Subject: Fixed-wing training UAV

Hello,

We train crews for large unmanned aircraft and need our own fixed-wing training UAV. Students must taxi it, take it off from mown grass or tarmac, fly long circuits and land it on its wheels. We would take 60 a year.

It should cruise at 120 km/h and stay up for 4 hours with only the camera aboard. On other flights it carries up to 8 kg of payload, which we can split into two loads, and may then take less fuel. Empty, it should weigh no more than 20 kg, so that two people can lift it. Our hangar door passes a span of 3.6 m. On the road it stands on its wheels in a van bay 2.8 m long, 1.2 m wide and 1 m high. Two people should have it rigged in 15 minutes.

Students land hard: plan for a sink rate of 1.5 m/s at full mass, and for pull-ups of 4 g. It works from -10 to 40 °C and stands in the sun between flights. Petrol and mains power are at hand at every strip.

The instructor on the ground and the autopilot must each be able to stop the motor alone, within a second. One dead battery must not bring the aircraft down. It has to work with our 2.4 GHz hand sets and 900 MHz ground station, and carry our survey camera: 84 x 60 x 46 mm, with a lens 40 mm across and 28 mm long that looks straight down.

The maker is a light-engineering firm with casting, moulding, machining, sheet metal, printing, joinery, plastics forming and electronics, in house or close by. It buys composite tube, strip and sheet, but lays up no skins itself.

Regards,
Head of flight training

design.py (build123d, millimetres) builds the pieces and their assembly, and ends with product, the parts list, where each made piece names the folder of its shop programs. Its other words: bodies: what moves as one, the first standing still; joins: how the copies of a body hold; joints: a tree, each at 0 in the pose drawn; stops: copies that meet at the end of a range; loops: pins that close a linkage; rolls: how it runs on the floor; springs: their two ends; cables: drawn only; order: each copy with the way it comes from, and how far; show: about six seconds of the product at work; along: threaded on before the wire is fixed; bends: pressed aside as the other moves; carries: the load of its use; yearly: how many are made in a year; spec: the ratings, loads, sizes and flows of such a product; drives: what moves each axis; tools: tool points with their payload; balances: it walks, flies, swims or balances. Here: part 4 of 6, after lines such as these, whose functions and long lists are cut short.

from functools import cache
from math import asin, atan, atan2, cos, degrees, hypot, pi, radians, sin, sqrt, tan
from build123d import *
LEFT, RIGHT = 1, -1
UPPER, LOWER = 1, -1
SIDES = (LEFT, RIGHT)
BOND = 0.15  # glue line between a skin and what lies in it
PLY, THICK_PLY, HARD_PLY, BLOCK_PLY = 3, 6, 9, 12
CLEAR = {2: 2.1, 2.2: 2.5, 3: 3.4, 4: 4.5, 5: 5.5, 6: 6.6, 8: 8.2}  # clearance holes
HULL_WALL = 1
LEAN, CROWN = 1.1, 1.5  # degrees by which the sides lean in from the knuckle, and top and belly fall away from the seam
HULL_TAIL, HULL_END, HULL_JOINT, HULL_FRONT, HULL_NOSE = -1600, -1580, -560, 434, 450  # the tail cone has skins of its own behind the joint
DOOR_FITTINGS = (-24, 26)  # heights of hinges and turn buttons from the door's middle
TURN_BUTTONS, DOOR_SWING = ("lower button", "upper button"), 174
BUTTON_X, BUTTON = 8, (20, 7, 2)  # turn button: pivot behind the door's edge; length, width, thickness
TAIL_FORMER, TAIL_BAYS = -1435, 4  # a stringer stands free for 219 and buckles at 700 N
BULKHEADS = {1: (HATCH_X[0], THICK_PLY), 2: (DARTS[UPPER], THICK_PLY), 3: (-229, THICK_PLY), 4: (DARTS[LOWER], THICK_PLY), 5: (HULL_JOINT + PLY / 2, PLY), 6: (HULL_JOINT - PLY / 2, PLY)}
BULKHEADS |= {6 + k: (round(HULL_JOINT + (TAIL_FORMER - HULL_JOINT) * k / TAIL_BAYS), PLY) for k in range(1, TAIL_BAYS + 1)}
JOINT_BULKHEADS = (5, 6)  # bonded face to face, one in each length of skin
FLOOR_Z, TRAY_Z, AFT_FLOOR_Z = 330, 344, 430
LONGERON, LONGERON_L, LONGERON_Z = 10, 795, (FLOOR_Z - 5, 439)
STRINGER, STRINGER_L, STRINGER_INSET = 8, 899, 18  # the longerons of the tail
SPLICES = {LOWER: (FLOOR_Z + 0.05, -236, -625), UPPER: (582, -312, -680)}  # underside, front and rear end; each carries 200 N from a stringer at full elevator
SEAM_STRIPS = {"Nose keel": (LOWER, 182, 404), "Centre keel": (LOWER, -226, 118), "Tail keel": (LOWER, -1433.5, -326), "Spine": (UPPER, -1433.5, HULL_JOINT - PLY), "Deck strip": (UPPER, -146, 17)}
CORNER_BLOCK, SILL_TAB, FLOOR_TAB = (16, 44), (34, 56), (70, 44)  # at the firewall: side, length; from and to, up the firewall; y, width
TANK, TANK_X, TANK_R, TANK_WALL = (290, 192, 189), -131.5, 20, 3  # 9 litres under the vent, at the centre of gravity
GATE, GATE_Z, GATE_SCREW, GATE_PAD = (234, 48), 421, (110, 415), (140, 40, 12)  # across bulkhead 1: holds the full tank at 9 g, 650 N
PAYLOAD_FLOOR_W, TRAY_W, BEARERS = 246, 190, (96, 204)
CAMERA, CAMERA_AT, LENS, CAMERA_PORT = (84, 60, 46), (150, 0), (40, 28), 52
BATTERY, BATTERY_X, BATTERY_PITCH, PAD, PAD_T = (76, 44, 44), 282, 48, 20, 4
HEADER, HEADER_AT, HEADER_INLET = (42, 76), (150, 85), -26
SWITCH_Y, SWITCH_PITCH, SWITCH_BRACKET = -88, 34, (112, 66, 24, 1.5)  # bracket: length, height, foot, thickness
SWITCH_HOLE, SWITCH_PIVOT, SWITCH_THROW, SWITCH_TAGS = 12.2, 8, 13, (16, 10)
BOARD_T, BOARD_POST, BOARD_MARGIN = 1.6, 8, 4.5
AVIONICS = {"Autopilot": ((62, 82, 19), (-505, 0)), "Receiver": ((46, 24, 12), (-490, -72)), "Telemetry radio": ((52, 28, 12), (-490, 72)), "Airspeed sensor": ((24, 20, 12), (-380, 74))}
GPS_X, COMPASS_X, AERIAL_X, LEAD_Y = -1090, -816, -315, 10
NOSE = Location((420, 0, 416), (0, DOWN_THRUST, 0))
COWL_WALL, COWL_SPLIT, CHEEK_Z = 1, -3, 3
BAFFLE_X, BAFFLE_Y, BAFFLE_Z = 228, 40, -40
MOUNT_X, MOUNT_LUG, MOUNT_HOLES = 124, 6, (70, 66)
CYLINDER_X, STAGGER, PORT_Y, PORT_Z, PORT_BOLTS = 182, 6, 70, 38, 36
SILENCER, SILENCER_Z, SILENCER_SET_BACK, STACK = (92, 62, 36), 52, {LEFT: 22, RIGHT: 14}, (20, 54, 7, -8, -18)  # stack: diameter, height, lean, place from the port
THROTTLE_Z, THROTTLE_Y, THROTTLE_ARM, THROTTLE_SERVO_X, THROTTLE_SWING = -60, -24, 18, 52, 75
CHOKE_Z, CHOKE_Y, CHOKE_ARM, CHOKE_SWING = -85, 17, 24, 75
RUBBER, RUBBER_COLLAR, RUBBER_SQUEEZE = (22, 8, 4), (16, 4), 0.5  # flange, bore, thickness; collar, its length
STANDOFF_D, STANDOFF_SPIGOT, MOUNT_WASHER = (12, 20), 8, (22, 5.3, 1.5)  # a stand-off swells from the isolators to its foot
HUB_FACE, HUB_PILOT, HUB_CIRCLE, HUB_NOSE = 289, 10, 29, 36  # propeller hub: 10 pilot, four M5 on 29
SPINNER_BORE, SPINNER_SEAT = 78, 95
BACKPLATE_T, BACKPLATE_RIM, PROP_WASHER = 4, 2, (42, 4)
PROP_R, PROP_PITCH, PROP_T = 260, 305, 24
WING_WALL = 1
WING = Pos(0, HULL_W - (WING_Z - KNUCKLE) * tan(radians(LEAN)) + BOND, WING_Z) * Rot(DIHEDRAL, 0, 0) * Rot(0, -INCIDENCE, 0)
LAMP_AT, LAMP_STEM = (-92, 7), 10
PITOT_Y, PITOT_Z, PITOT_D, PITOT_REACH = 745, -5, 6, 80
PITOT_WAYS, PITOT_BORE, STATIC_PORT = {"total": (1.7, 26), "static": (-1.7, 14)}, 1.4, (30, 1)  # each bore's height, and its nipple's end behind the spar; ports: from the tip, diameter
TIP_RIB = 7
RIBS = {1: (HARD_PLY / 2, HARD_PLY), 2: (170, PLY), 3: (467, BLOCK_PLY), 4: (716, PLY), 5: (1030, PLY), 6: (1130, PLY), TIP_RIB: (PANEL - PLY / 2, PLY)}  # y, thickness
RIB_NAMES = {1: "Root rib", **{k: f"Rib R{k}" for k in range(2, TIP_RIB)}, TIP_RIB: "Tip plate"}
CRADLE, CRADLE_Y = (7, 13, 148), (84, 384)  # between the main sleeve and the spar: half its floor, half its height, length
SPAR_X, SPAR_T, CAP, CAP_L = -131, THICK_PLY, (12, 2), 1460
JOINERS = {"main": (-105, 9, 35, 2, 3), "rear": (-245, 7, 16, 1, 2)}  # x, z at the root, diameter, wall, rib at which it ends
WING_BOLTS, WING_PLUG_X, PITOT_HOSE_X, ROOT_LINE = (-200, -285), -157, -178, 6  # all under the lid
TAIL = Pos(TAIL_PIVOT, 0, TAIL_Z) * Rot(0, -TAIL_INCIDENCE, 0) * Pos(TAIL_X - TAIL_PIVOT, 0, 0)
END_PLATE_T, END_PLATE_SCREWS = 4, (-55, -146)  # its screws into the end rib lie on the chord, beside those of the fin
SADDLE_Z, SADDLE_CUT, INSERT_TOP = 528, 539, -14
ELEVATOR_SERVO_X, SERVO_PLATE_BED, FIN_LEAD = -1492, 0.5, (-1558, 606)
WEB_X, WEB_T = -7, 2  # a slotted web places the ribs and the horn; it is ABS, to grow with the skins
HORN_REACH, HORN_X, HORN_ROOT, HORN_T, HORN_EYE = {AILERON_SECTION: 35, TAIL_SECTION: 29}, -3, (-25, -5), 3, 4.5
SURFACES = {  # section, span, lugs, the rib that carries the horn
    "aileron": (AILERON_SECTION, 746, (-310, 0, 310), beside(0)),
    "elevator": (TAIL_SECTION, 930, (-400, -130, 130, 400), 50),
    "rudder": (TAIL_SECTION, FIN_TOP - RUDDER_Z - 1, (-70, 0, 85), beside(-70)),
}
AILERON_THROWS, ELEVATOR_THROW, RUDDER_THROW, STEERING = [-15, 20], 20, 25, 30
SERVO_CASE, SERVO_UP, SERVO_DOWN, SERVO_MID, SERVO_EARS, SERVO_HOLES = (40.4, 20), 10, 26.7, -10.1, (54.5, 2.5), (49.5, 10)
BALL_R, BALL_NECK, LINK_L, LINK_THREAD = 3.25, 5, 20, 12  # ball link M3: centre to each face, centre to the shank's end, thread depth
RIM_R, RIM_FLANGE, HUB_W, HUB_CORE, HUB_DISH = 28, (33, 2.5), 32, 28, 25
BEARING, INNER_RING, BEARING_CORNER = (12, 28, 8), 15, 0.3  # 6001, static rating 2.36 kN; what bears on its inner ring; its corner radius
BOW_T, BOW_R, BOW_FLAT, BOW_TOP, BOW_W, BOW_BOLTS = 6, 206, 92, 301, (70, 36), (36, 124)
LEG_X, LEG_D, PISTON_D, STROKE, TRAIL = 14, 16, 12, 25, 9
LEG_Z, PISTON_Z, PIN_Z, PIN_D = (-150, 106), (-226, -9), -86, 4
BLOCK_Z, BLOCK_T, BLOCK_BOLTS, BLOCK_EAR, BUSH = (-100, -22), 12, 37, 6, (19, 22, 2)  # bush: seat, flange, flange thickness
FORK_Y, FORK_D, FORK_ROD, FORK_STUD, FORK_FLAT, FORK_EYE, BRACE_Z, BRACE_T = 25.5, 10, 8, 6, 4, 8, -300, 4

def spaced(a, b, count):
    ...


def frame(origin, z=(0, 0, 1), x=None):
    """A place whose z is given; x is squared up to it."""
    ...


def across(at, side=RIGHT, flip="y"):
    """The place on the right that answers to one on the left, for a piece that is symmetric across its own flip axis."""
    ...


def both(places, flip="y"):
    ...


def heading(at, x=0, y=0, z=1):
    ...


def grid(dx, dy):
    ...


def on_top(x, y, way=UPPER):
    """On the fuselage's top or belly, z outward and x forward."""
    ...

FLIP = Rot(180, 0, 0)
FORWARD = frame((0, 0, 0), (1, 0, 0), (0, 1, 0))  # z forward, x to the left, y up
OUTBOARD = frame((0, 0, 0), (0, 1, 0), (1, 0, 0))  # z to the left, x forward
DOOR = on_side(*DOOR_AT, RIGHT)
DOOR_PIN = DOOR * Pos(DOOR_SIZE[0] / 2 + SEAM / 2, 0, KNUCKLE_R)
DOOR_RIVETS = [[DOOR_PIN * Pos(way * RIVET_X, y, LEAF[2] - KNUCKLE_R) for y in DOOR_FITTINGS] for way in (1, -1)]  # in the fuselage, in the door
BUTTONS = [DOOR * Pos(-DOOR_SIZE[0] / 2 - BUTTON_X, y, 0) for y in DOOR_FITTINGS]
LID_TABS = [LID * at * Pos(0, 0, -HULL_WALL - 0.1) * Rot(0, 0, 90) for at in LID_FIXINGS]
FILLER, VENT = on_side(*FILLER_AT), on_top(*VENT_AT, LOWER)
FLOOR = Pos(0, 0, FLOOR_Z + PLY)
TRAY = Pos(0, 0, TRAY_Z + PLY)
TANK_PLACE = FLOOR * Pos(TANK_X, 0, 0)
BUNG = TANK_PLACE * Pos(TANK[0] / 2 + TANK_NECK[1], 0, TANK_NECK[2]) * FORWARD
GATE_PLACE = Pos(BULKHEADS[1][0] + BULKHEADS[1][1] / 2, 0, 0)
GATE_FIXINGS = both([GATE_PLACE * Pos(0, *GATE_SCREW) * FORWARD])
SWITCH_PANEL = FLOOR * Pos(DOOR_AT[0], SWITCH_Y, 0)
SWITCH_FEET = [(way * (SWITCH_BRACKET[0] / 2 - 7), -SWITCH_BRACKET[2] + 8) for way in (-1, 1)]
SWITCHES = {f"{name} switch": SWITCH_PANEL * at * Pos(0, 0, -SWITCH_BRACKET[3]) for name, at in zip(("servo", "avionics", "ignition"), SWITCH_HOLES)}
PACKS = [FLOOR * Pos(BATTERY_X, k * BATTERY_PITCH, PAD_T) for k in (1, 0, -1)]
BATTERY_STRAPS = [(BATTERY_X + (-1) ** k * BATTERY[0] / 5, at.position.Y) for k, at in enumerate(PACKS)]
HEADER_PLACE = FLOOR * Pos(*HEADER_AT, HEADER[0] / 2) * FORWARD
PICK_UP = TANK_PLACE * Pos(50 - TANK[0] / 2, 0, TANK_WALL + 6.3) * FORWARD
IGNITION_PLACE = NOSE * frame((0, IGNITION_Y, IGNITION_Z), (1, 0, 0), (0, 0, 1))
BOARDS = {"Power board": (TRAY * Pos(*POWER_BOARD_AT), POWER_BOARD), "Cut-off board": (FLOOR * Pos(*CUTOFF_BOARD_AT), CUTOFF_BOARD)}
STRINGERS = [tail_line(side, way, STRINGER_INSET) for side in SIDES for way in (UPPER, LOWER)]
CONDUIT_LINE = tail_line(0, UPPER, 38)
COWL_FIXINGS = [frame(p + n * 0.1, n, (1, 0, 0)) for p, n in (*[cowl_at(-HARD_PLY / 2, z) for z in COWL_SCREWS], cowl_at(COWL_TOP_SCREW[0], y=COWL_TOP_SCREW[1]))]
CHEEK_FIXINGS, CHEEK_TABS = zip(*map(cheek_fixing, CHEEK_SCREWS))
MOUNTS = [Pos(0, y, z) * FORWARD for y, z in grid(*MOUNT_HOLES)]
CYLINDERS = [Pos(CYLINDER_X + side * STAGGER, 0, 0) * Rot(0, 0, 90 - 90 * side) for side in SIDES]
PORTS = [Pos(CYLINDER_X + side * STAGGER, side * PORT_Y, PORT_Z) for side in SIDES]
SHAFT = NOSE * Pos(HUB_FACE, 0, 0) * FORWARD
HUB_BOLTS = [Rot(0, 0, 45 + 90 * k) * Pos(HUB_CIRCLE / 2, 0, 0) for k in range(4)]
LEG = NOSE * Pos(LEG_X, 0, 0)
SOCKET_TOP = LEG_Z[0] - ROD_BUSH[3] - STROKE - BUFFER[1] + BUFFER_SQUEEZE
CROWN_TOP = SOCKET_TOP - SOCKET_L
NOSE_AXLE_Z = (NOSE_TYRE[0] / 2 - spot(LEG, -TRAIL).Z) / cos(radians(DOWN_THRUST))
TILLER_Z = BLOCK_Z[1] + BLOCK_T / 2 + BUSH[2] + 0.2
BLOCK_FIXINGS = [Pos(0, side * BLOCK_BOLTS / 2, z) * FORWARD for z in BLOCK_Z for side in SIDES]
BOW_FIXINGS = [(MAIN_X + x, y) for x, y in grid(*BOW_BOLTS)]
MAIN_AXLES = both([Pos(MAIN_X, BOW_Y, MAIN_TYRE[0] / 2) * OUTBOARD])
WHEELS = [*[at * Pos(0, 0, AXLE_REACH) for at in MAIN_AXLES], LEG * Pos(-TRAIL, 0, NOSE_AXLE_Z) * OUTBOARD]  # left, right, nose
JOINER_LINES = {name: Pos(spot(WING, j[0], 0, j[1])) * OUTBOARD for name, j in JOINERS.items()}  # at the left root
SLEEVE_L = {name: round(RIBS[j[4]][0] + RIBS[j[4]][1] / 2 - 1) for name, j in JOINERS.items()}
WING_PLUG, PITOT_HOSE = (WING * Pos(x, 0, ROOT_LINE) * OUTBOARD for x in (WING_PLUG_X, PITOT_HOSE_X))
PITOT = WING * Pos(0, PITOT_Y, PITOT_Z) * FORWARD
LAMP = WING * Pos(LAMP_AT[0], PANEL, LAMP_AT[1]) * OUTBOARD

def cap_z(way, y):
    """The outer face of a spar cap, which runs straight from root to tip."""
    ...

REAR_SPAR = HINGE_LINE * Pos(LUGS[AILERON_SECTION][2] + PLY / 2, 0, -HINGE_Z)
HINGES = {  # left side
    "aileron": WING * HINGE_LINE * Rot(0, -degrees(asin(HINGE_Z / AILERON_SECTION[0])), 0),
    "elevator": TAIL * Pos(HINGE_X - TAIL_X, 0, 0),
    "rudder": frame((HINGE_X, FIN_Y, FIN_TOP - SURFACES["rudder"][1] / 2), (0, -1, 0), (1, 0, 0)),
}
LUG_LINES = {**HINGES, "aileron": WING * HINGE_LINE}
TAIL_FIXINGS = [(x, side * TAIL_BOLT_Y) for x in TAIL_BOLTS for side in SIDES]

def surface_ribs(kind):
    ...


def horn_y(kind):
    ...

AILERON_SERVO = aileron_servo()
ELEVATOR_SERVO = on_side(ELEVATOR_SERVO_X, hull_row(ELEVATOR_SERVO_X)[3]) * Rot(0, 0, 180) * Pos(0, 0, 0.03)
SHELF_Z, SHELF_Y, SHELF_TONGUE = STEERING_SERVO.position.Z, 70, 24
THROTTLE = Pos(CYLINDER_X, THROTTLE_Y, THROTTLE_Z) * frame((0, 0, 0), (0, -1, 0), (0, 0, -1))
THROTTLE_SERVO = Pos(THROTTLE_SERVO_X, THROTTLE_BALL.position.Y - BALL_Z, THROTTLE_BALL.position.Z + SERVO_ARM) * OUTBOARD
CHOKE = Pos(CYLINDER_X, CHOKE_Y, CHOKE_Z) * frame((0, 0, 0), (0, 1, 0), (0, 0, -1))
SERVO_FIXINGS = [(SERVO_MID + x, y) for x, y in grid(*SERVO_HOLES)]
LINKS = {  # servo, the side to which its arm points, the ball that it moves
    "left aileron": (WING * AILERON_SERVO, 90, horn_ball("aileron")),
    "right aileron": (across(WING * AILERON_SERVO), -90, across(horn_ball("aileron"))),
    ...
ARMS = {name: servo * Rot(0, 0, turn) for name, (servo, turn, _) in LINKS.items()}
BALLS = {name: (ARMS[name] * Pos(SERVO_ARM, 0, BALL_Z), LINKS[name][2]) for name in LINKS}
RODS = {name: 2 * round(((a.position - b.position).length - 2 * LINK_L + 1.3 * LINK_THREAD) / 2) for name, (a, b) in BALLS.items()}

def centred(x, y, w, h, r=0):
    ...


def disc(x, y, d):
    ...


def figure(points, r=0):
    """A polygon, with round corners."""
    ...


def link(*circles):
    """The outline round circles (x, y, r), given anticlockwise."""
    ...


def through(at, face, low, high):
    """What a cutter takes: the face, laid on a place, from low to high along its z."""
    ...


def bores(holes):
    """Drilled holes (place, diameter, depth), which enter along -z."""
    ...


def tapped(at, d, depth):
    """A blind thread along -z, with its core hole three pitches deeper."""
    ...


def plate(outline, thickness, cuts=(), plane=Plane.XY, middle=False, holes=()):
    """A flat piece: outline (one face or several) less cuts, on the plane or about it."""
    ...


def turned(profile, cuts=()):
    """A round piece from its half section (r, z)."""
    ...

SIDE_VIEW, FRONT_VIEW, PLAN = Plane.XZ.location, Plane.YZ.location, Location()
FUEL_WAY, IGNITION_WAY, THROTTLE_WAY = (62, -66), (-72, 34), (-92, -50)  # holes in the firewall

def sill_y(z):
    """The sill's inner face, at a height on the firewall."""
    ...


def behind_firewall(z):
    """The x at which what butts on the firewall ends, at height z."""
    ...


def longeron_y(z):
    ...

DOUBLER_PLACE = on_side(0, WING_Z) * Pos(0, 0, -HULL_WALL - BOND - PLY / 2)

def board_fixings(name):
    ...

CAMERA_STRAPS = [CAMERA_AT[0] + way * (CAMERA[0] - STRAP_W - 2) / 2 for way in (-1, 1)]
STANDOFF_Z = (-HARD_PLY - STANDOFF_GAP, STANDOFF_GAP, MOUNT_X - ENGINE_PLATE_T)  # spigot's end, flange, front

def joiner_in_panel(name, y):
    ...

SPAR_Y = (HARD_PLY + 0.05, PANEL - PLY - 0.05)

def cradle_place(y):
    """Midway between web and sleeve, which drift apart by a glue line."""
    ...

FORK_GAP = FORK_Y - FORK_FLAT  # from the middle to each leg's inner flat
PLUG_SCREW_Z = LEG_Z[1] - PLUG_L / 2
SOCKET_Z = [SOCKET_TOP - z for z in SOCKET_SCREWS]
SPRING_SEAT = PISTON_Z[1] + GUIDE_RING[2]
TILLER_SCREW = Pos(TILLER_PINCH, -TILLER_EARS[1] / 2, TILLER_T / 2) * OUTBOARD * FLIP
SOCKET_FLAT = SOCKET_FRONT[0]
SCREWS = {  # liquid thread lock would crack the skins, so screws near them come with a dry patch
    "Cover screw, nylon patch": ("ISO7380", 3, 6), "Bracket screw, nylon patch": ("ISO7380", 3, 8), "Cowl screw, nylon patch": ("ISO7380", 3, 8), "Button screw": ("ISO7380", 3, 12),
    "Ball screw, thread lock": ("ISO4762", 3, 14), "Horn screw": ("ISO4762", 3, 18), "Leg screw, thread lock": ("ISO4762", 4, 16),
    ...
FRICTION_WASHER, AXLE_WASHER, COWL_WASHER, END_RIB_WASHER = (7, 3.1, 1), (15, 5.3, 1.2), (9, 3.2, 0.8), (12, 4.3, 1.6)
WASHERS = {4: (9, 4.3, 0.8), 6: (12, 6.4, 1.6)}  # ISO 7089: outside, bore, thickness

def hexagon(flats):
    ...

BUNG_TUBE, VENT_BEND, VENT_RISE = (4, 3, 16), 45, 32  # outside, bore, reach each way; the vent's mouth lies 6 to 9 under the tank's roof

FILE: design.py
def make_aerial():
    with BuildPart() as aerial:
        add(turned([(0, -9), (3.17, -9), (3.17, 0), (8, 0), (8, 2), (6, 4), (5.5, 20), (0, 20)]))
        with Locations((0, 0, 20)):
            Sphere(5.4)
    return aerial.part


def make_lamp():
    with BuildPart() as lamp:
        add(turned([(0, -12), (LAMP_STEM / 2, -12), (LAMP_STEM / 2, 0), (15, 0), (14, 3), (9.5, 5), (9.5, 10), (0, 10)]))
        with Locations((0, 0, 10)):
            Sphere(9.4)
    return lamp.part

def make_wing_socket():
    return turned([(0, -14), (8, -14), (8, HARD_PLY), (10, HARD_PLY), (10, HARD_PLY + 2), (6, HARD_PLY + 2), (6, HARD_PLY + 7), (0, HARD_PLY + 7)])


def make_wing_plug():
    return turned([(0, -38), (5, -38), (7, -32), (7, -18), (9.5, -18), (9.5, -7), (8, -7), (8, -14), (0, -14)])


def make_pitot():
    """One bore leads from the tip and one from the static ports in both flanks, each to its own nipple; z forward, y up."""
    back, neck, ports = SPAR_X - SPAR_T, PITOT_REACH - 12, PITOT_REACH - STATIC_PORT[0]
    total, static = (PITOT_WAYS[name][0] for name in ("total", "static"))
    with BuildPart() as probe:
        add(turned([(0, back), (PITOT_D / 2, back), (PITOT_D / 2, PITOT_REACH - 6), (1.5, PITOT_REACH), (0, PITOT_REACH)]))
        add([through(PLAN, disc(0, y, PITOT_BORE + 1), SPAR_X - end, back) for y, end in PITOT_WAYS.values()])
        add([through(PLAN, disc(0, y, PITOT_BORE), SPAR_X - end, front) for (y, end), front in zip(PITOT_WAYS.values(), (neck, ports + 1))], mode=Mode.SUBTRACT)
        add([through(PLAN, disc(0, 0, PITOT_BORE + 0.2), neck - 1, PITOT_REACH), through(PLAN, link((0, 0, 0.6), (0, total, 0.6)), neck - 2, neck)], mode=Mode.SUBTRACT)
        add(through(Pos(0, static, ports) * FORWARD, disc(0, 0, STATIC_PORT[1]), -PITOT_D, PITOT_D), mode=Mode.SUBTRACT)
    return probe.part


STREAMER_TURN, STREAMER = 40, (28, 50, 160)  # width, length of the black tab, whole length


def make_pitot_cover():
    """A rubber sleeve with a tab; z along the probe, y up."""
    with BuildPart() as cover:
        add(turned([(PITOT_D / 2 - 0.1, PITOT_REACH - 45), (5, PITOT_REACH - 45), (6, PITOT_REACH + 4), (0, PITOT_REACH + 4), (0, PITOT_REACH + 1), (PITOT_D / 2 - 0.1, PITOT_REACH + 1)]))
        add(through(STREAMER_PLACE, figure([(-4, -4.5), (-STREAMER[0] / 2 + 3, -STREAMER[1]), (STREAMER[0] / 2 - 3, -STREAMER[1]), (4, -4.5)]), -0.6, 0.6))
    return cover.part


STREAMER_PLACE = Pos(0, 0, PITOT_REACH - 4) * Rot(0, -STREAMER_TURN, 0)


def make_streamer():
    half = STREAMER[0] / 2
    return plate(figure([(3 - half, -STREAMER[1]), (-half, -STREAMER[1] - 20), (-half, -STREAMER[2]), (half, -STREAMER[2]), (half, -STREAMER[1] - 20), (half - 3, -STREAMER[1])]), 1, middle=True)


def make_tyre(size):
    r, half = size[0] / 2, size[1] / 2
    flange, lip = RIM_FLANGE
    bead = [(RIM_R, HUB_W / 2 - lip), (flange + 0.05, HUB_W / 2 - lip), (flange + 0.05, HUB_W / 2)]
    wall = [(flange + 0.3 * (r - flange), half), (flange + 0.72 * (r - flange), 0.85 * half), (r - 2, 0.42 * half)]
    other = lambda points: [(a, -b) for a, b in points[::-1]]
    with BuildPart() as tyre:
        with BuildSketch(Plane.XZ):
            with BuildLine():
                Polyline(*other(bead), *bead)
                Spline(bead[-1], *wall, (r, 0), *other(wall), other(bead)[0])
            make_face()
        revolve(axis=Axis.Z)
    return tyre.part


# Opposed twin two-stroke of 60 cc, in the nose's frame

def make_crankcase():
    with BuildPart() as case:
        add(turned([(0, MOUNT_X), (28, MOUNT_X), (28, 144), (33, 150), (33, 216), (22, 234), (18, 238), (18, HUB_FACE - 28), (7.55, HUB_FACE - 28), (7.55, 200), (0, 200)]).moved(FORWARD))
        add([through(FRONT_VIEW, link((0, 0, 20), (y, z, 7)), MOUNT_X, MOUNT_X + MOUNT_LUG) for y, z in grid(*MOUNT_HOLES)])
        add([through(at, centred(0, 17, 54, 34, 3), -24, 24) for at in CYLINDERS])
        add(through(PLAN, centred(CYLINDER_X, 0, 44, 40, 4), -44, -20))  # reed block
        add(through(PLAN, centred(HUB_FACE - 34, 0, 12, 14, 2), 12, 25))  # Hall sensor
        add(bores([(Pos(MOUNT_X + MOUNT_LUG, 0, 0) * at, CLEAR[5], 8) for at in MOUNTS]), mode=Mode.SUBTRACT)
    return case.part


def make_cylinder():
    """The left one, with its exhaust flange on top."""
    with BuildPart() as cylinder:
        add(through(OUTBOARD, centred(0, 0, 54, 48, 5), 34, 40))
        add(through(OUTBOARD, disc(0, 0, 46), 40, 100))
        add([through(OUTBOARD, centred(0, 0, 66, 66, 16), y, y + 1.8) for y in spaced(48, 98, 8)])
        add([through(OUTBOARD, centred(0, z, 56, 2), 99, 110) for z in (-24, -17, -10, 10, 17, 24)])
        add(through(OUTBOARD, hexagon(14), 99, 110))  # spark plug M10 x 1
        add(through(PLAN, centred(0, PORT_Y, PORT_BOLTS + 12, 22, 4), 12, PORT_Z))
        add([tapped(Pos(way * PORT_BOLTS / 2, PORT_Y, PORT_Z), 5, 12) for way in (-1, 1)] + [through(PLAN, centred(0, PORT_Y, 22, 13, 4), 24, PORT_Z)], mode=Mode.SUBTRACT)
    return cylinder.part


def make_plug_cap():
    with BuildPart() as cap:
        add(through(OUTBOARD, disc(0, 0, 15), 110, 136))
        add(through(Pos(0, 128, 0) * FORWARD, disc(0, 0, 9), -20, 0))
    return cap.part


def make_carburettor():
    with BuildPart() as carburettor:
        add(through(PLAN, centred(CYLINDER_X, 0, 34, 38, 3), -78, -44))
        add(through(PLAN, disc(CYLINDER_X, 0, 28), -92, -78))
        add(through(Pos(0, 0, THROTTLE_Z) * FORWARD, centred(0, 0, 30, 28, 5), CYLINDER_X, CYLINDER_X + 21))  # diaphragm cover
        add(through(Pos(CYLINDER_X - 8, 0, -72) * OUTBOARD, disc(0, 0, 4), 0, 29))  # fuel nipple
        add([through(PLAN, disc(CYLINDER_X, 0, 18), -92, -48), through(THROTTLE, disc(0, 0, 5.05), -42, 0), through(CHOKE, disc(0, 0, 4.05), -32, 0)], mode=Mode.SUBTRACT)
    return carburettor.part


def make_throttle_lever():
    with BuildPart() as lever:
        add(through(PLAN, disc(0, 0, 5), -40, 0))
        add(through(PLAN, disc(0, 0, 9), -4.9, 0))
        add(through(PLAN, link((0, 0, 5), (THROTTLE_ARM, 0, 3.5)), -3, 0))
        add(through(Pos(0, 0, THROTTLE_Y) * Rot(0, 0, 45) * FORWARD, disc(0, 0, 17), -0.4, 0.4))
        with Locations((THROTTLE_ARM, 0)):
            Hole(1.5)
    return lever.part


def make_choke_lever():
    with BuildPart() as lever:
        add(through(PLAN, disc(0, 0, 4), -30, 0))
        add(through(PLAN, disc(0, 0, 7), 14.05 - CHOKE_Y, 0))
        add(through(PLAN, link((0, 0, 4), (CHOKE_ARM, 0, 4)), 0, 1.5))
        add(through(Pos(0, 0, -CHOKE_Y) * OUTBOARD, disc(0, 0, 17), -0.4, 0.4))
    return lever.part


def make_crankshaft():
    """Its front end with the propeller hub; origin on the hub's face."""
    profile = [(0, 200.5 - HUB_FACE), (7.5, 200.5 - HUB_FACE), (7.5, -27.8), (16, -27.8), (20, -20), (20, 0), (HUB_PILOT / 2, 0), (HUB_PILOT / 2, HUB_NOSE - 1), (HUB_PILOT / 2 - 1, HUB_NOSE), (0, HUB_NOSE)]
    return turned(profile, [tapped(Pos(0, 0, HUB_NOSE), 4, 14), *[tapped(at, 5, 15) for at in HUB_BOLTS]])


def make_silencer(side):
    """Origin on the cylinder's exhaust flange."""
    length, width, height = SILENCER
    floor, back = SILENCER_Z - PORT_Z, SILENCER_SET_BACK[side]
    foot = Pos(*STACK[3:], floor + height - 4) * Rot(-STACK[2], 0, 0)
    with BuildPart() as silencer:
        add(through(PLAN, centred(-back, 0, length, width, 16), floor, floor + height))
        fillet(silencer.edges().group_by(Axis.Z)[-1], 9)
        add(through(PLAN, centred(0, 0, PORT_BOLTS + 12, 22, 4), GASKET_T, floor))
        add(through(foot, disc(0, 0, STACK[0]), 0, STACK[1]))
        add([through(PLAN, centred(-back, 0, length - 14, width - 14, 10), floor + 1.5, floor + height - 1.5), through(PLAN, centred(0, 0, 22, 13, 4), 0, floor + 2), through(foot, disc(0, 0, STACK[0] - 2), -1, STACK[1])], mode=Mode.SUBTRACT)
        add([through(PLAN, disc(way * PORT_BOLTS / 2, 0, 11), floor, floor + height - 1) for way in (-1, 1)])  # bolt tubes
        add([through(PLAN, disc(way * PORT_BOLTS / 2, 0, d), low, floor + height + 1) for way in (-1, 1) for d, low in ((CLEAR[5], 0), (9.2, SILENCER_SEAT))], mode=Mode.SUBTRACT)
        if side == RIGHT:
            mirror(about=Plane.XZ, mode=Mode.REPLACE)
    return silencer.part


GASKET_T, SILENCER_SEAT = 0.8, 15


def make_gasket():
    """1 thick as sold, drawn as its two screws squeeze it."""
    return plate(centred(0, 0, PORT_BOLTS + 12, 22, 4), GASKET_T, [centred(0, 0, 22, 13, 4), *[disc(way * PORT_BOLTS / 2, 0, CLEAR[5]) for way in (-1, 1)]])


# ---------------------------------------------------------------- where every copy goes, in the order of assembly

AT, BODIES, JOINS, JOINTS, LOOPS, DRIVES, STOPS = {}, {"airframe": []}, [], [], [], [], []
FORE, PORT, UP = Vector(1, 0, 0), Vector(0, 1, 0), Vector(0, 0, 1)
THRUST, STRUT = heading(NOSE, 1, 0, 0), heading(NOSE)
HAND = {LEFT: "left", RIGHT: "right"}


def xyz(v):
    return [round(c, 4) for c in v]


def copy(piece, at=PLAN, body=None, **joins):
    """Enters a copy with the body that it moves with and its joins; gives its name."""
    AT.setdefault(piece, []).append(at)
    name = f"{piece}-{len(AT[piece])}"
    if body:
        BODIES.setdefault(body, []).append(name)
    JOINS.extend([name, other, how] for how, others in joins.items() for other in others)
    return name


def joint(name, at, on="airframe", kind="hinge", moves=None, **more):
    """A joint about, or along, the z axis of a place."""
    JOINTS.append({"name": name, "type": kind, "on": on, "moves": moves or name, "at": xyz(at.position), "axis": xyz(heading(at)), **more})


class Bench:
    """A sub-assembly and its steps. A path is the moves that lead from a copy's place to the outside."""

    def __init__(self, name):
        self.name, self.steps = name, []

    def put(self, names, *path, **more):
        way = {"path": [xyz(move) for move in path]} if len(path) > 1 else {"from": xyz(path[0].normalized()), "travel": round(path[0].length, 1)} if path else {}
        self.steps.append({"put": list(names), **way, **more})

    def fit(self, piece, at, *path, body=None, **joins):
        name = copy(piece, at, body, **joins)
        self.put([name], *path)
        return name

    def drive(self, piece, at, *then, body=None, travel=40, **joins):
        """Screws, nuts, washers and the like come down their own z axis."""
        return self.fit(piece, at, heading(at) * travel, *then, body=body, **joins)

    def strap(self, piece, at, *round_them):
        self.put([copy(piece, at, tie=round_them)], in_place="threaded")

    def take(self, bench, *path):
        self.steps.append({"group": bench.name, "steps": bench.steps})
        self.put([f"@{bench.name}"], *path)


SERVOS = {}


def fit_servo(bench, name, *then):
    at = LINKS[name][0]
    SERVOS[name] = [copy("Servo case", at), copy("Servo output", ARMS[name], f"{name} arm")]
    bench.put(SERVOS[name], heading(at) * 32, *then)
    for x, y in SERVO_FIXINGS:
        bench.drive("Servo screw", at * Pos(x, y, SERVO_EARS[1]), *then, travel=25)
    joint(f"{name} servo", at, moves=f"{name} arm")


def fit_rod(bench, name, *path, horn=False, then=()):
    """A threaded rod with a ball link at each end, from a servo's arm to the body of that name. A horn takes a lock nut, the other levers are tapped."""
    rod, balls, body = Bench(f"{name} rod"), BALLS[name], f"{name} rod"
    along = (balls[1].position - balls[0].position).normalized()
    rod.fit(f"{name.capitalize()} rod" if name in ("elevator", "throttle") else "Short rod", frame((balls[0].position + balls[1].position) / 2, along) * Pos(0, 0, RODS[name] / 2), body=body)
    for ball, way, carrier in zip(balls, (along, -along), (f"{name} arm", name)):
        eye = frame(ball.position, heading(ball) - way * heading(ball).dot(way), way)
        rod.fit("Rod nut", eye * Pos(LINK_L, 0, 0) * FORWARD, way * -20, body=body)
        rod.put([copy("Link eye", eye, body), copy("Link ball", ball, carrier)], way * -20)
    bench.take(rod, *(path or [(heading(balls[0]) + heading(balls[1])) * 30]))
    bench.drive("Ball screw, thread lock", balls[0] * Pos(0, 0, BALL_NECK), body=f"{name} arm", travel=18)
    bench.drive("Horn screw" if horn else "Ball screw, thread lock", balls[1] * Pos(0, 0, BALL_NECK), *then, body=name, travel=20 if horn else 18)
    if horn:
        bench.drive("Lock nut M3", balls[1] * Pos(0, 0, -BALL_NECK - HORN_T) * FLIP, body=name, travel=10)
    joint(f"{name} link", balls[0], f"{name} arm", "ball", body)
    LOOPS.append({"between": [body, name], "type": "ball", "at": xyz(balls[1].position), "axis": xyz(heading(balls[1]))})


def fit_lugs(bench, kind, side, spar):
    for y in SURFACES[kind][2]:
        at = across(LUG_LINES[kind] * Pos(0, y, 0), side)
        bench.fit("Aileron lug" if kind == "aileron" else "Tail lug", at, heading(at, -30, 0, 0), glue=[spar])


def fit_surface(bench, kind, side, throws):
    """Ribs and horn are slotted onto the web and both skins are closed over them; the wire then pins it to the lugs, and a drop of glue at its outer end keeps it in."""
    name = kind if kind == "elevator" else f"{HAND[side]} {kind}"
    family, span = "Aileron" if kind == "aileron" else "Tail", SURFACES[kind][1]
    on = lambda y: across(HINGES[kind] * Pos(0, y, 0), side)
    surface, outward = Bench(name), heading(on(0), 0, side, 0)
    up, section = heading(on(0)), SURFACES[kind][0]
    web = surface.fit(f"{kind.capitalize()} web", across(HINGES[kind] * Pos(WEB_X, 0, 0), side, "x"), body=name)
    ribs = {y: surface.fit("Aileron rib" if kind == "aileron" else "Tail surface rib", on(y), up * -40, body=name, glue=[web]) for y in surface_ribs(kind)}
    horn = surface.fit(f"{family} horn", on(horn_y(kind)), up * -40, body=name, glue=[web, ribs[SURFACES[kind][3]]])
    lean = (HORN_X + HORN_EYE - HORN_ROOT[1]) / (HORN_REACH[section] - section[1] + 2)  # of the horn's front edge
    skin = surface.fit(f"{name.capitalize()} skin", on(0), heading(on(0), lean, 0, -1) * 40, body=name, glue=[web, horn, *ribs.values()])
    surface.fit(f"{name.capitalize()} inner skin" if kind == "rudder" else f"{kind.capitalize()} upper skin", on(0), up * 40, body=name, glue=[web, horn, skin, *ribs.values()])
    bench.take(surface, heading(on(0), -120, 0, 0))
    bench.fit(f"{kind.capitalize()} wire", on(0) * OUTBOARD, outward * (span + 20), body=name, glue=[ribs[max(ribs)]])
    joint(name, on(0) * OUTBOARD, range=throws)
    return name


def fit_board(bench, name, *then):
    for at in board_fixings(name):
        bench.drive("Board post", at, *then, travel=15)
        bench.drive("Cover screw, nylon patch", at * Pos(0, 0, -PLY) * FLIP, *then, travel=12)
    bench.drive(name, BOARDS[name][0] * Pos(0, 0, BOARD_POST), *then)
    for at in board_fixings(name):
        bench.drive("Cover screw, nylon patch", at * Pos(0, 0, BOARD_POST + BOARD_T), *then, travel=20)


def build_tray():
    tray = Bench("avionics tray")
    plate = tray.fit("Avionics tray", TRAY)
    fit_board(tray, "Power board")
    for name, ((length, width, _), (x, y)) in AVIONICS.items():
        feet = grid(length - PAD - 2, width - PAD - 2) if width > 2 * PAD else [(dx, 0) for dx in ((PAD - length) / 2 + 1, (length - PAD) / 2 - 1)] if length > 2 * PAD else [(0, 0)]
        pads = [tray.drive("Damping pad", TRAY * Pos(x + dx, y + dy), glue=[plate]) for dx, dy in feet]
        tray.drive(name, TRAY * Pos(x, y, PAD_T), glue=pads)
    return tray, plate


def build_strut(bench):
    """The nose leg's tube, spring and piston rod, while the firewall is still on the bench."""
    turns, slides = "steering", "nose spring"
    leg = Bench("leg tube")
    tube = leg.fit("Leg tube", LEG, body=turns)
    leg.drive("Rod bush", LEG * Pos(0, 0, LEG_Z[0]) * FLIP, body=turns, press=[tube])
    bench.take(leg, STRUT * -260)
    bench.fit("Tiller", LEG * Pos(0, 0, TILLER_Z), STRUT * 130, THRUST * 60, body=turns, clamp=[tube])
    bench.drive("Tiller screw, thread lock", LEG * Pos(0, 0, TILLER_Z) * TILLER_SCREW, body=turns)
    piston = bench.fit("Piston rod", LEG, STRUT * -160, body=slides)
    pin = bench.drive("Guide pin", LEG * Pos(0, -LEG_D / 2, PIN_Z) * OUTBOARD, body=slides, glue=[piston])
    bench.fit("Guide ring", LEG, STRUT * 135, body=slides)
    bench.fit("Leg spring", LEG * Pos(0, 0, SPRING_SEAT), STRUT * 130, body=turns)
    bench.fit("Spring plug", LEG, STRUT * 25, body=turns)
    bench.drive("Plug screw, thread lock", LEG * Pos(LEG_D / 2, 0, PLUG_SCREW_Z) * FORWARD, body=turns)
    STOPS.extend({"joint": slides, "at": end, "between": [pin, tube]} for end in (0, STROKE))


def build_firewall():
    bench = Bench("firewall")
    firewall = bench.fit("Firewall", NOSE)
    for z, way in zip(BLOCK_Z, (LOWER, UPPER)):
        block = bench.fit("Leg block", LEG * Pos(0, 0, z), THRUST * 40)
        bench.drive("Leg bush", LEG * Pos(0, 0, z + way * BLOCK_T / 2) * Rot(90 - 90 * way, 0, 0), press=[block])
    for at in BLOCK_FIXINGS:
        bench.drive("Block screw", NOSE * at * Pos(0, 0, BLOCK_EAR))
        bench.drive("Washer M4", NOSE * at * Pos(0, 0, -HARD_PLY) * FLIP, travel=9)
        bench.drive("Lock nut M4", NOSE * at * Pos(0, 0, -HARD_PLY - WASHERS[4][2]) * FLIP, travel=8)
    build_strut(bench)
    for at in MOUNTS:
        for face in (at, at * Pos(0, 0, -HARD_PLY) * FLIP):
            bench.drive("Mount rubber", NOSE * face * Pos(0, 0, -RUBBER_SQUEEZE / 2))
        bench.drive("Stand-off", NOSE * at)
        back = NOSE * at * Pos(0, 0, STANDOFF_Z[0]) * FLIP
        bench.drive("Mount washer", back, travel=15)
        bench.drive("Mount screw, thread lock", back * Pos(0, 0, MOUNT_WASHER[2]), travel=15)
    for y, z in (FUEL_WAY, IGNITION_WAY, THROTTLE_WAY):
        bench.drive("Lead bush", NOSE * Pos(-END_PLATE_T / 2, y, z) * FORWARD, glue=[firewall])
    bench.fit("Steering shelf", NOSE * Pos(0, 0, SHELF_Z), THRUST * -30, glue=[firewall])
    fit_servo(bench, "steering")
    throttle = Bench("throttle bracket")
    throttle.fit("Throttle bracket", NOSE * THROTTLE_SERVO, glue=[firewall])
    fit_servo(throttle, "throttle")
    bench.take(throttle, THRUST * 20, STRUT * -80)
    return bench, firewall


def build_frame():
    """The plywood and spruce skeleton; gives what each skin is bonded to."""
    bench, former = Bench("frame"), {}
    bulkhead = lambda k, *path, **joins: former.update({k: bench.fit(f"Bulkhead F{k}", Pos(BULKHEADS[k][0], 0, 0), *path, **joins)})
    floor = bench.fit("Tank floor", FLOOR)
    for k, travel in ((2, 170), (1, 30), (3, -70)):
        bulkhead(k, FORE * travel, glue=[floor])
        if k > 1:
            bench.fit("Tank packing", Pos(BULKHEADS[k][0] + BULKHEADS[k][1] / 2, 0, FLOOR_Z + PLY), UP * 300, glue=[former[k]])
    gear = bench.fit("Gear plate", Pos(0, 0, BOW_TOP), UP * -40, glue=[former[3]])
    for x, y in BOW_FIXINGS:
        bench.fit("Tee nut", Pos(x, y, BOW_TOP + BLOCK_PLY), UP * 10, PORT * (80 if y > 0 else -80), glue=[gear])
    bulkhead(4, FORE * -30, glue=[gear])
    for at in GATE_FIXINGS:
        bench.drive("Gate nut", at * Pos(0, 0, -BULKHEADS[1][1]) * FLIP, travel=15, glue=[former[1]])
    longerons = {}
    for side in SIDES:
        for z in LONGERON_Z:
            front = behind_firewall(z - LONGERON / 2)
            longerons[side, z] = bench.fit("Longeron", Pos(front - LONGERON_L / 2, side * longeron_y(z), z), PORT * 30 * side, glue=[former[k] for k in (1, 2, 3, 4)])
    splice = lambda way, side: across(Pos(0, 0, SPLICES[way][0] + THICK_PLY / 2), side, "z")
    splices = {(side, LOWER): bench.fit("Lower splice", splice(LOWER, side), PORT * 50 * side, glue=[former[4], longerons[side, LONGERON_Z[0]]]) for side in SIDES}
    splices |= {(side, UPPER): bench.fit("Upper splice", splice(UPPER, side), PORT * 50 * side, glue=[former[4]]) for side in SIDES}
    doublers = {side: bench.fit("Doubler", across(DOUBLER_PLACE, side, "z"), PORT * 30 * side, glue=[*[former[k] for k in (2, 3, 4)], splices[side, UPPER]]) for side in SIDES}
    tray, plate = build_tray()
    bench.take(tray, FORE * -400)
    JOINS.append([plate, former[4], "glue"])
    aft_floor = bench.fit("Aft floor", Pos(0, 0, AFT_FLOOR_Z), FORE * -450, glue=[former[4]])
    for k in JOINT_BULKHEADS:
        bulkhead(k, FORE * -140, glue=[plate, aft_floor, *splices.values()])
    JOINS.append([*[former[k] for k in JOINT_BULKHEADS], "glue"])
    floor = Bench("payload floor")
    floor.fit("Payload floor", FLOOR, glue=[longerons[side, LONGERON_Z[0]] for side in SIDES])
    for x in BEARERS:
        floor.fit("Bearer", Pos(x, 0, LONGERON_Z[0]), UP * -20, glue=["Payload floor-1", *[longerons[side, LONGERON_Z[0]] for side in SIDES]])
    fit_board(floor, "Cut-off board")
    for x, y in SWITCH_FEET:
        floor.fit("Hatch tab", SWITCH_PANEL * Pos(x, y, -PLY), UP * -20, glue=["Payload floor-1"])
    bench.take(floor, FORE * 400)
    nose, firewall = build_firewall()
    bench.take(nose, FORE * 150)
    JOINS.append([firewall, "Payload floor-1", "glue"])
    sills = {side: bench.fit("Sill", across(DOUBLER_PLACE, side, "z"), PORT * 30 * side, glue=[former[1], firewall, longerons[side, LONGERON_Z[1]]]) for side in SIDES}
    middle = SILL_TAB[0] + CORNER_BLOCK[1] / 2
    for side in SIDES:
        block = NOSE * Pos(-HARD_PLY - 0.05 - CORNER_BLOCK[0] / 2, sill_y(middle) - CORNER_BLOCK[0] / 2, middle) * Rot(LEAN, 0, 0)
        bench.fit("Corner block", across(block, side), PORT * -6 * side, STRUT * 80, glue=[firewall, sills[side]])
    conduit = bench.fit("Conduit", CONDUIT_LINE, heading(CONDUIT_LINE) * -40, glue=[former[k] for k in JOINT_BULKHEADS])
    tail = range(6, max(BULKHEADS) + 1)
    for k in tail[1:]:
        bulkhead(k, heading(CONDUIT_LINE) * (TAIL_FORMER - BULKHEADS[k][0] - 30), glue=[conduit])
    for at, corner in zip(STRINGERS, [(side, way) for side in SIDES for way in (UPPER, LOWER)]):
        bench.fit("Stringer", at, heading(at) * -(STRINGER_L + 10), glue=[*[former[k] for k in (5, *tail)], splices[corner]])
    strips = {}
    for name, (way, x0, x1) in SEAM_STRIPS.items():
        formers = [former[k] for k, (x, thick) in BULKHEADS.items() if x0 - thick < x < x1 + thick]
        strips[name] = bench.fit(name, PLAN, (UP if formers else STRUT) * 40 * way, glue=formers or [firewall])
    saddle = Bench("saddle")
    seat = saddle.fit("Saddle", PLAN, glue=[former[tail[-1]]])
    for x, y in TAIL_FIXINGS:
        saddle.drive("Insert M4", TAIL * Pos(x, y, INSERT_TOP), press=[seat])
    bench.take(saddle, FORE * -60)
    post = bench.fit("Tail post", Pos(HULL_END, 0, 0), FORE * -30, glue=[seat])
    spine = strips.pop("Spine")
    fore = {side: [*[former[k] for k in range(1, 6)], firewall, doublers[side], sills[side], splices[side, LOWER], *strips.values(), *[longerons[side, z] for z in LONGERON_Z]] for side in SIDES}
    return bench, fore, [*[former[k] for k in tail], seat, post, strips["Tail keel"], spine], doublers


def fit_door(bench, skin):
    out = heading(DOOR)
    bench.fit("Door frame", DOOR * Pos(0, 0, -HULL_WALL - BOND), out * -30, glue=[skin])
    bench.fit("Door", DOOR, out * 30, body="door")
    for y, fixed, moving in zip(DOOR_FITTINGS, *DOOR_RIVETS):
        bench.put([copy("Fixed hinge leaf", DOOR_PIN * Pos(0, y, 0)), copy("Door hinge leaf", DOOR_PIN * Pos(0, y, 0), "door")], out * 30)
        bench.drive("Frame rivet", fixed)
        bench.drive("Door rivet", moving, body="door")
    for name, at in zip(TURN_BUTTONS, BUTTONS):
        button = bench.drive("Turn button", at * Pos(0, 0, 0.02), body=name)
        washer = bench.drive("Friction washer", at * Pos(0, 0, BUTTON[2] + 0.02))
        bench.drive("Button screw", at * Pos(0, 0, BUTTON[2] + 0.02 + 0.85 * FRICTION_WASHER[2]))
        bench.drive("Lock nut M3", at * Pos(0, 0, -HULL_WALL - BOND - PLY) * FLIP)
        joint(name, at, holds_by=[washer, button])
    joint("door", DOOR_PIN * OUTBOARD, range=[0, DOOR_SWING], after=dict.fromkeys(TURN_BUTTONS, 90), holds_by="hand")


def build_fuselage(bench):
    skeleton, fore, aft, doublers = build_frame()
    bench.take(skeleton)
    skins, cones = [], []
    for side in SIDES:
        half = Bench(f"{HAND[side]} half")
        skin = half.fit(f"{HAND[side].capitalize()} fuselage half", PLAN, glue=[*fore[side], *skins])
        for at in LID_TABS:
            half.fit("Hatch tab", across(at, side), UP * -30, glue=[skin])
        if side == LEFT:
            half.drive("Vent", VENT)
            half.drive("Washer M6", VENT * Pos(0, 0, -HULL_WALL - 0.02) * FLIP)
            half.drive("Vent nut, nylon patch", VENT * Pos(0, 0, -HULL_WALL - 0.02 - WASHERS[6][2]) * FLIP)
        else:
            fit_door(half, skin)
        bench.take(half, PORT * 160 * side)
        cone = Bench(f"{HAND[side]} cone")
        cones.append(cone.fit(f"{HAND[side].capitalize()} tail cone half", PLAN, glue=[*aft, *cones, skin]))
        if side == LEFT:
            cone.fit("Servo plate", ELEVATOR_SERVO * Pos(0, 0, -HULL_WALL - SERVO_PLATE_BED), PORT * -30, glue=[*cones, "Bulkhead F10-1", "Saddle-1"])
            fit_servo(cone, "elevator")
        bench.take(cone, PORT * 120 * side)
        skins.append(skin)
    for name, at in JOINER_LINES.items():
        bench.fit(f"{name.capitalize()} fuselage sleeve", Pos(0, -at.position.Y, 0) * at, PORT * 270, glue=doublers.values())
    bench.drive("Filler", FILLER)
    bench.drive("Filler nut, nylon patch", FILLER * Pos(0, 0, -HULL_WALL - BOND - PLY) * FLIP, UP * 200, travel=30)
    bench.drive("Compass", on_top(COMPASS_X, 0), glue=cones)
    bench.drive("GPS aerial", on_top(GPS_X, 0), glue=cones)


def build_wheel(name, at, tyre, axle_body=None):
    wheel = Bench(name)
    hub = wheel.fit("Wheel hub", at, body=name)
    for face in (at, at * FLIP):
        seat = face * Pos(0, 0, HUB_CORE / 2 - BEARING[2])
        wheel.put([copy("Bearing outer ring", seat, name, glue=[hub]), copy("Bearing inner ring", seat, axle_body)], heading(face) * 30)  # in retaining compound
        if face is at:
            wheel.fit("Bearing spacer", at, heading(at) * -30, body=axle_body)
    wheel.drive(tyre, at, body=name, travel=50, glue=[hub])
    joint(name, at if heading(at).Y > 0 else at * FLIP, axle_body or "airframe")
    return wheel


def build_main_gear(bench):
    gear = Bench("main gear")
    gear.fit("Main bow", PLAN)
    for side, axle, at in zip(SIDES, MAIN_AXLES, WHEELS):
        gear.drive("Main axle", axle)
        gear.drive("Lock nut M8", axle * Pos(0, 0, -BOW_T) * FLIP)
        gear.take(build_wheel(f"{HAND[side]} wheel", at, "Main tyre"), heading(at) * 50)
        gear.drive("Axle washer", at * Pos(0, 0, HUB_CORE / 2))
        gear.drive("Main axle screw, thread lock", at * Pos(0, 0, HUB_CORE / 2 + AXLE_WASHER[2]))
    bench.take(gear, UP * -60)
    for x, y in BOW_FIXINGS:
        bench.drive("Bow screw, thread lock", Pos(x, y, BOW_TOP - BOW_T) * FLIP)


def build_nose_leg(bench):
    turns, slides, wheel = "steering", "nose spring", WHEELS[2]
    bench.fit("Leg buffer", LEG * Pos(0, 0, SOCKET_TOP), STRUT * -60, body=slides, press=["Piston rod-1"])  # stretched onto the rod
    fork = Bench("fork")
    crown = fork.fit("Crown", LEG * Pos(0, 0, CROWN_TOP), body=slides)
    legs = Bench("fork legs")
    brace = legs.fit("Fork brace", LEG * Pos(-TRAIL, 0, BRACE_Z), body=slides)
    for side in SIDES:
        legs.fit("Fork leg", LEG * Pos(-TRAIL, side * FORK_Y, NOSE_AXLE_Z), STRUT * -110, body=slides, glue=[brace])
    fork.take(legs, STRUT * -40)
    for side in SIDES:
        fork.drive("Lock nut M6", LEG * Pos(-TRAIL, side * FORK_Y, CROWN_TOP), body=slides)
    hub = build_wheel("nose wheel", wheel, "Nose tyre", slides)
    hub.drive("Nose axle", wheel, body=slides, travel=50)
    for face in (wheel, wheel * FLIP):
        hub.drive("Fork spacer", face * Pos(0, 0, (FORK_GAP + HUB_CORE / 2) / 2), body=slides)
    fork.take(hub, STRUT * -80)
    for face in (wheel, wheel * FLIP):
        fork.drive("Nose axle screw, thread lock", face * Pos(0, 0, FORK_Y + FORK_FLAT), body=slides)
    bench.take(fork, STRUT * -60)
    bench.drive("Leg screw, thread lock", LEG * Pos(SOCKET_FLAT, 0, SOCKET_Z[1]) * FORWARD, body=slides)
    bench.drive("Socket screw, thread lock", LEG * Pos(PISTON_D / 2 + SCREWS["Socket screw, thread lock"][2], 0, SOCKET_Z[0]) * FORWARD, body=slides)  # its tip bears on the rod and takes up the play
    fit_rod(bench, turns, STRUT * 0.4, THRUST * -70, STRUT * 140, then=[THRUST * 20 - PORT * 16, THRUST * 110])
    joint(turns, LEG, range=[-STEERING, STEERING])
    joint(slides, LEG, turns, "slide", range=[0, STROKE])

def fit_equipment(bench):
    """Through the hatch: the tank slides aft to its stop and the gate shuts it in, then the rest goes on the payload floor."""
    out, floor = UP * 260, "Payload floor-1"
    tank = Bench("tank")
    shell = tank.fit("Tank", TANK_PLACE)
    tank.fit("Pick-up", PICK_UP, UP * (BUNG.position.Z - PICK_UP.position.Z), FORE * TANK[0])
    tank.fit("Bung", BUNG, FORE * 18, (FORE - UP * tan(radians(VENT_BEND))) * (VENT_RISE + 8), press=[shell])
    bench.take(tank, UP * 0.5, FORE * (TANK[0] + 14), out)
    gate = Bench("tank gate")
    gate.fit("Gate pad", GATE_PLACE * Pos(0, 0, GATE_Z) * FORWARD * FLIP, FORE * -20, glue=[gate.fit("Tank gate", GATE_PLACE)])
    bench.take(gate, FORE * 100, out)
    for at in GATE_FIXINGS:
        bench.drive("Gate screw, nylon patch", at * Pos(0, 0, HARD_PLY), out, travel=25)
    header = bench.fit("Header tank", HEADER_PLACE, out)
    bench.strap("Header strap", FLOOR * Pos(*HEADER_AT), header, floor)
    camera = bench.fit("Camera", FLOOR * Pos(*CAMERA_AT), out)
    for x in CAMERA_STRAPS:
        bench.strap("Camera strap", FLOOR * Pos(x, CAMERA_AT[1]), camera, floor)
    panel = Bench("switch panel")
    panel.fit("Switch bracket", SWITCH_PANEL)
    for name, at in SWITCHES.items():
        parts = [copy("Switch body", at), copy("Switch lever", at * Pos(0, 0, SWITCH_PIVOT) * Rot(0, -SWITCH_THROW, 0), name)]
        panel.put(parts, heading(at) * -40)
        panel.drive("Switch nut", at * Pos(0, 0, SWITCH_BRACKET[3]))
        joint(name, at * Pos(0, 0, SWITCH_PIVOT) * OUTBOARD, range=[0, 2 * SWITCH_THROW], holds_by=parts)
    bench.take(panel, out)
    for x, y in SWITCH_FEET:
        bench.fit("Bracket screw, nylon patch", SWITCH_PANEL * Pos(x, y, SWITCH_BRACKET[3]), out)
    for at, strap_at in zip(PACKS, BATTERY_STRAPS):
        bench.fit("Battery pad", at * Pos(0, 0, -PAD_T), out, glue=[floor])
        bench.strap("Battery strap", FLOOR * Pos(*strap_at), bench.fit("Battery", at, out), floor)


def fit_engine(bench):
    ignition = bench.drive("Ignition unit", IGNITION_PLACE)
    bench.strap("Ignition strap", IGNITION_PLACE, ignition, "Firewall-1")
    bench.fit("Engine plate", NOSE, THRUST * 80)
    case, shaft = copy("Crankcase", NOSE), copy("Crankshaft", SHAFT, "propeller")
    cylinders = [copy("Cylinder", NOSE * at) for at in CYLINDERS]
    caps = [copy("Plug cap", NOSE * at * Rot(0, 90 - 90 * side, 0)) for side, at in zip(SIDES, CYLINDERS)]
    choke = [copy("Carburettor", NOSE), copy("Choke lever", NOSE * CHOKE, "choke")]
    bench.put([case, shaft, *cylinders, *caps, *choke, copy("Throttle lever", NOSE * THROTTLE, "throttle")], THRUST * 80)
    for at in MOUNTS:
        bench.drive("Engine screw, thread lock", NOSE * Pos(MOUNT_X + MOUNT_LUG, 0, 0) * at, travel=180)
    for side, at in zip(SIDES, PORTS):
        bench.drive("Exhaust gasket", NOSE * at)
        bench.drive(f"{HAND[side].capitalize()} silencer", NOSE * at)
        for way in (-1, 1):
            bench.drive("Silencer screw, thread lock", NOSE * at * Pos(way * PORT_BOLTS / 2, 0, SILENCER_SEAT), travel=70)
    fit_rod(bench, "throttle", STRUT * -60)
    joint("choke", NOSE * CHOKE, range=[0, CHOKE_SWING], holds_by=choke)
    joint("throttle", NOSE * THROTTLE, range=[-THROTTLE_SWING / 2, THROTTLE_SWING / 2])
    joint("propeller", SHAFT)
    DRIVES.append({"joint": "propeller", "by": [case, shaft], "rated": 5, "peak": 6, "speed": 7500 * 6})


def fit_cowl(bench):
    for at in both(COWL_FIXINGS):
        bench.drive("Cowl nut", NOSE * at * Pos(0, 0, -COWL_WALL - 0.12), glue=["Firewall-1"])
    lower, upper = Bench("lower cowl"), Bench("upper cowl")
    for half, way in ((lower, LOWER), (upper, UPPER)):
        half.fit(f"Right {half.name}", NOSE, STRUT * 20 * way, glue=[half.fit(f"Left {half.name}", NOSE)])
    for side in SIDES:
        cowl = f"{HAND[side].capitalize()} lower cowl-1"
        lower.fit("Baffle", NOSE * across(Pos(BAFFLE_X, 0, 0), side, "x"), THRUST * -20, STRUT * 140, glue=[cowl])
        for at in CHEEK_TABS:
            lower.fit("Cowl tab", NOSE * across(at, side), heading(NOSE * across(at, side)) * -6, STRUT * 40, glue=[cowl])
    bench.take(lower, STRUT * -45, THRUST * 330)
    bench.take(upper, STRUT * 180)
    for at in both([*COWL_FIXINGS, *CHEEK_FIXINGS]):
        bench.drive("Cowl washer", NOSE * at)
        bench.drive("Cowl screw, nylon patch", NOSE * at * Pos(0, 0, COWL_WASHER[2]))
    for piece, z in (("Backplate", 0), ("Propeller", BACKPLATE_T + PROP_T / 2), ("Propeller washer", BACKPLATE_T + PROP_T)):
        bench.drive(piece, SHAFT * Pos(0, 0, z), body="propeller", travel=60)
    for at in HUB_BOLTS:
        bench.drive("Propeller screw, thread lock", SHAFT * at * Pos(0, 0, BACKPLATE_T + PROP_T + PROP_WASHER[1]), body="propeller", travel=60)
    bench.drive("Spinner", SHAFT, body="propeller", travel=60)
    bench.drive("Spinner screw, thread lock", SHAFT * Pos(0, 0, SPINNER_SEAT), body="propeller", travel=90)


def build_wing(side):
    wing, hand = Bench(f"{HAND[side]} wing"), HAND[side].capitalize()
    here = lambda at, flip="y": across(WING * at, side, flip)
    up, out = heading(here(PLAN)), heading(here(OUTBOARD))
    web = wing.fit("Main spar", here(Pos(SPAR_X, 0, 0), "x"))
    rear = wing.fit("Rear spar", here(REAR_SPAR, "x"), FORE * -30)
    ribs = {}
    for k, (y, _) in RIBS.items():
        ribs[k] = wing.fit(RIB_NAMES[k], here(Pos(0, y, 0)), out * -30 if k == 1 else out * 30 if k == TIP_RIB else up * 80, glue=[web, rear])
    for x in WING_BOLTS:
        wing.drive("Tee nut", here(Pos(x, HARD_PLY, ROOT_LINE) * OUTBOARD), glue=[ribs[1]])
    wing.drive("Wing socket", across(WING_PLUG, side), glue=[ribs[1]])
    wing.drive("Lamp nut", across(LAMP * Pos(0, 0, -PLY) * FLIP, side), glue=[ribs[TIP_RIB]])
    wing.drive("Tip lamp", across(LAMP, side), glue=[ribs[TIP_RIB]])
    cradles = [wing.fit("Sleeve cradle", here(cradle_place(y)), heading(here(PLAN), 20, 0, 0), up * 60, glue=[web]) for y in CRADLE_Y]
    nose = wing.fit("Nose strip", here(Pos(0, PITOT_Y, 0)), heading(here(PLAN), 30, 0, 0), glue=[ribs[k] for k in range(2, TIP_RIB)])
    sleeves = {}
    for name, at in JOINER_LINES.items():
        k, length = JOINERS[name][4], SLEEVE_L[name]
        sleeves[name] = wing.fit(f"{name.capitalize()} wing sleeve", across(at * Pos(0, 0, 0.7 + length / 2), side), PORT * -side * (length + 10), glue=[ribs[n] for n in range(1, k + 1)])
        stop, end = Bench(f"{HAND[side]} {name} stop"), Pos(joiner_in_panel(name, RIBS[k][0] + RIBS[k][1] / 2))
        plank = stop.fit(f"{name.capitalize()} joiner stop", here(end * Pos(0, PLY / 2, 0)), glue=[ribs[k]])
        stop.drive(f"{name.capitalize()} joiner pad", here(end * OUTBOARD * FLIP), glue=[plank])
        wing.take(stop, out * 8, up * 50)
    JOINS.extend([cradle, sleeves["main"], "glue"] for cradle in cradles)
    caps = {}
    for way in (UPPER, LOWER):
        ends = [Vector(SPAR_X, y, cap_z(way, y) - way * CAP[1] / 2) for y in SPAR_Y]
        caps[way] = wing.fit("Spar cap", here(frame(sum(ends, Vector()) / 2, ends[1] - ends[0], FORE)), up * 30 * way, glue=[web])
    fit_lugs(wing, "aileron", side, rear)
    skin = wing.fit(f"{hand} lower wing skin", here(PLAN), up * -60, glue=[*ribs.values(), rear, caps[LOWER], nose])
    wing.fit("Servo bridge", here(AILERON_SERVO * Pos(0, 0, -WING_WALL - 0.4 - THICK_PLY / 2), "z"), up * 70, glue=[skin, ribs[5], ribs[6]])
    if side == LEFT:
        wing.drive("Pitot probe", PITOT, travel=160, glue=[web])  # its hoses are pushed on and wired while the wing is still open
    wing.fit(f"{hand} upper wing skin", here(PLAN), up * 60, glue=[*ribs.values(), rear, caps[UPPER], nose, skin])
    name = fit_surface(wing, "aileron", side, AILERON_THROWS)
    fit_servo(wing, name)
    fit_rod(wing, name, horn=True)
    return wing
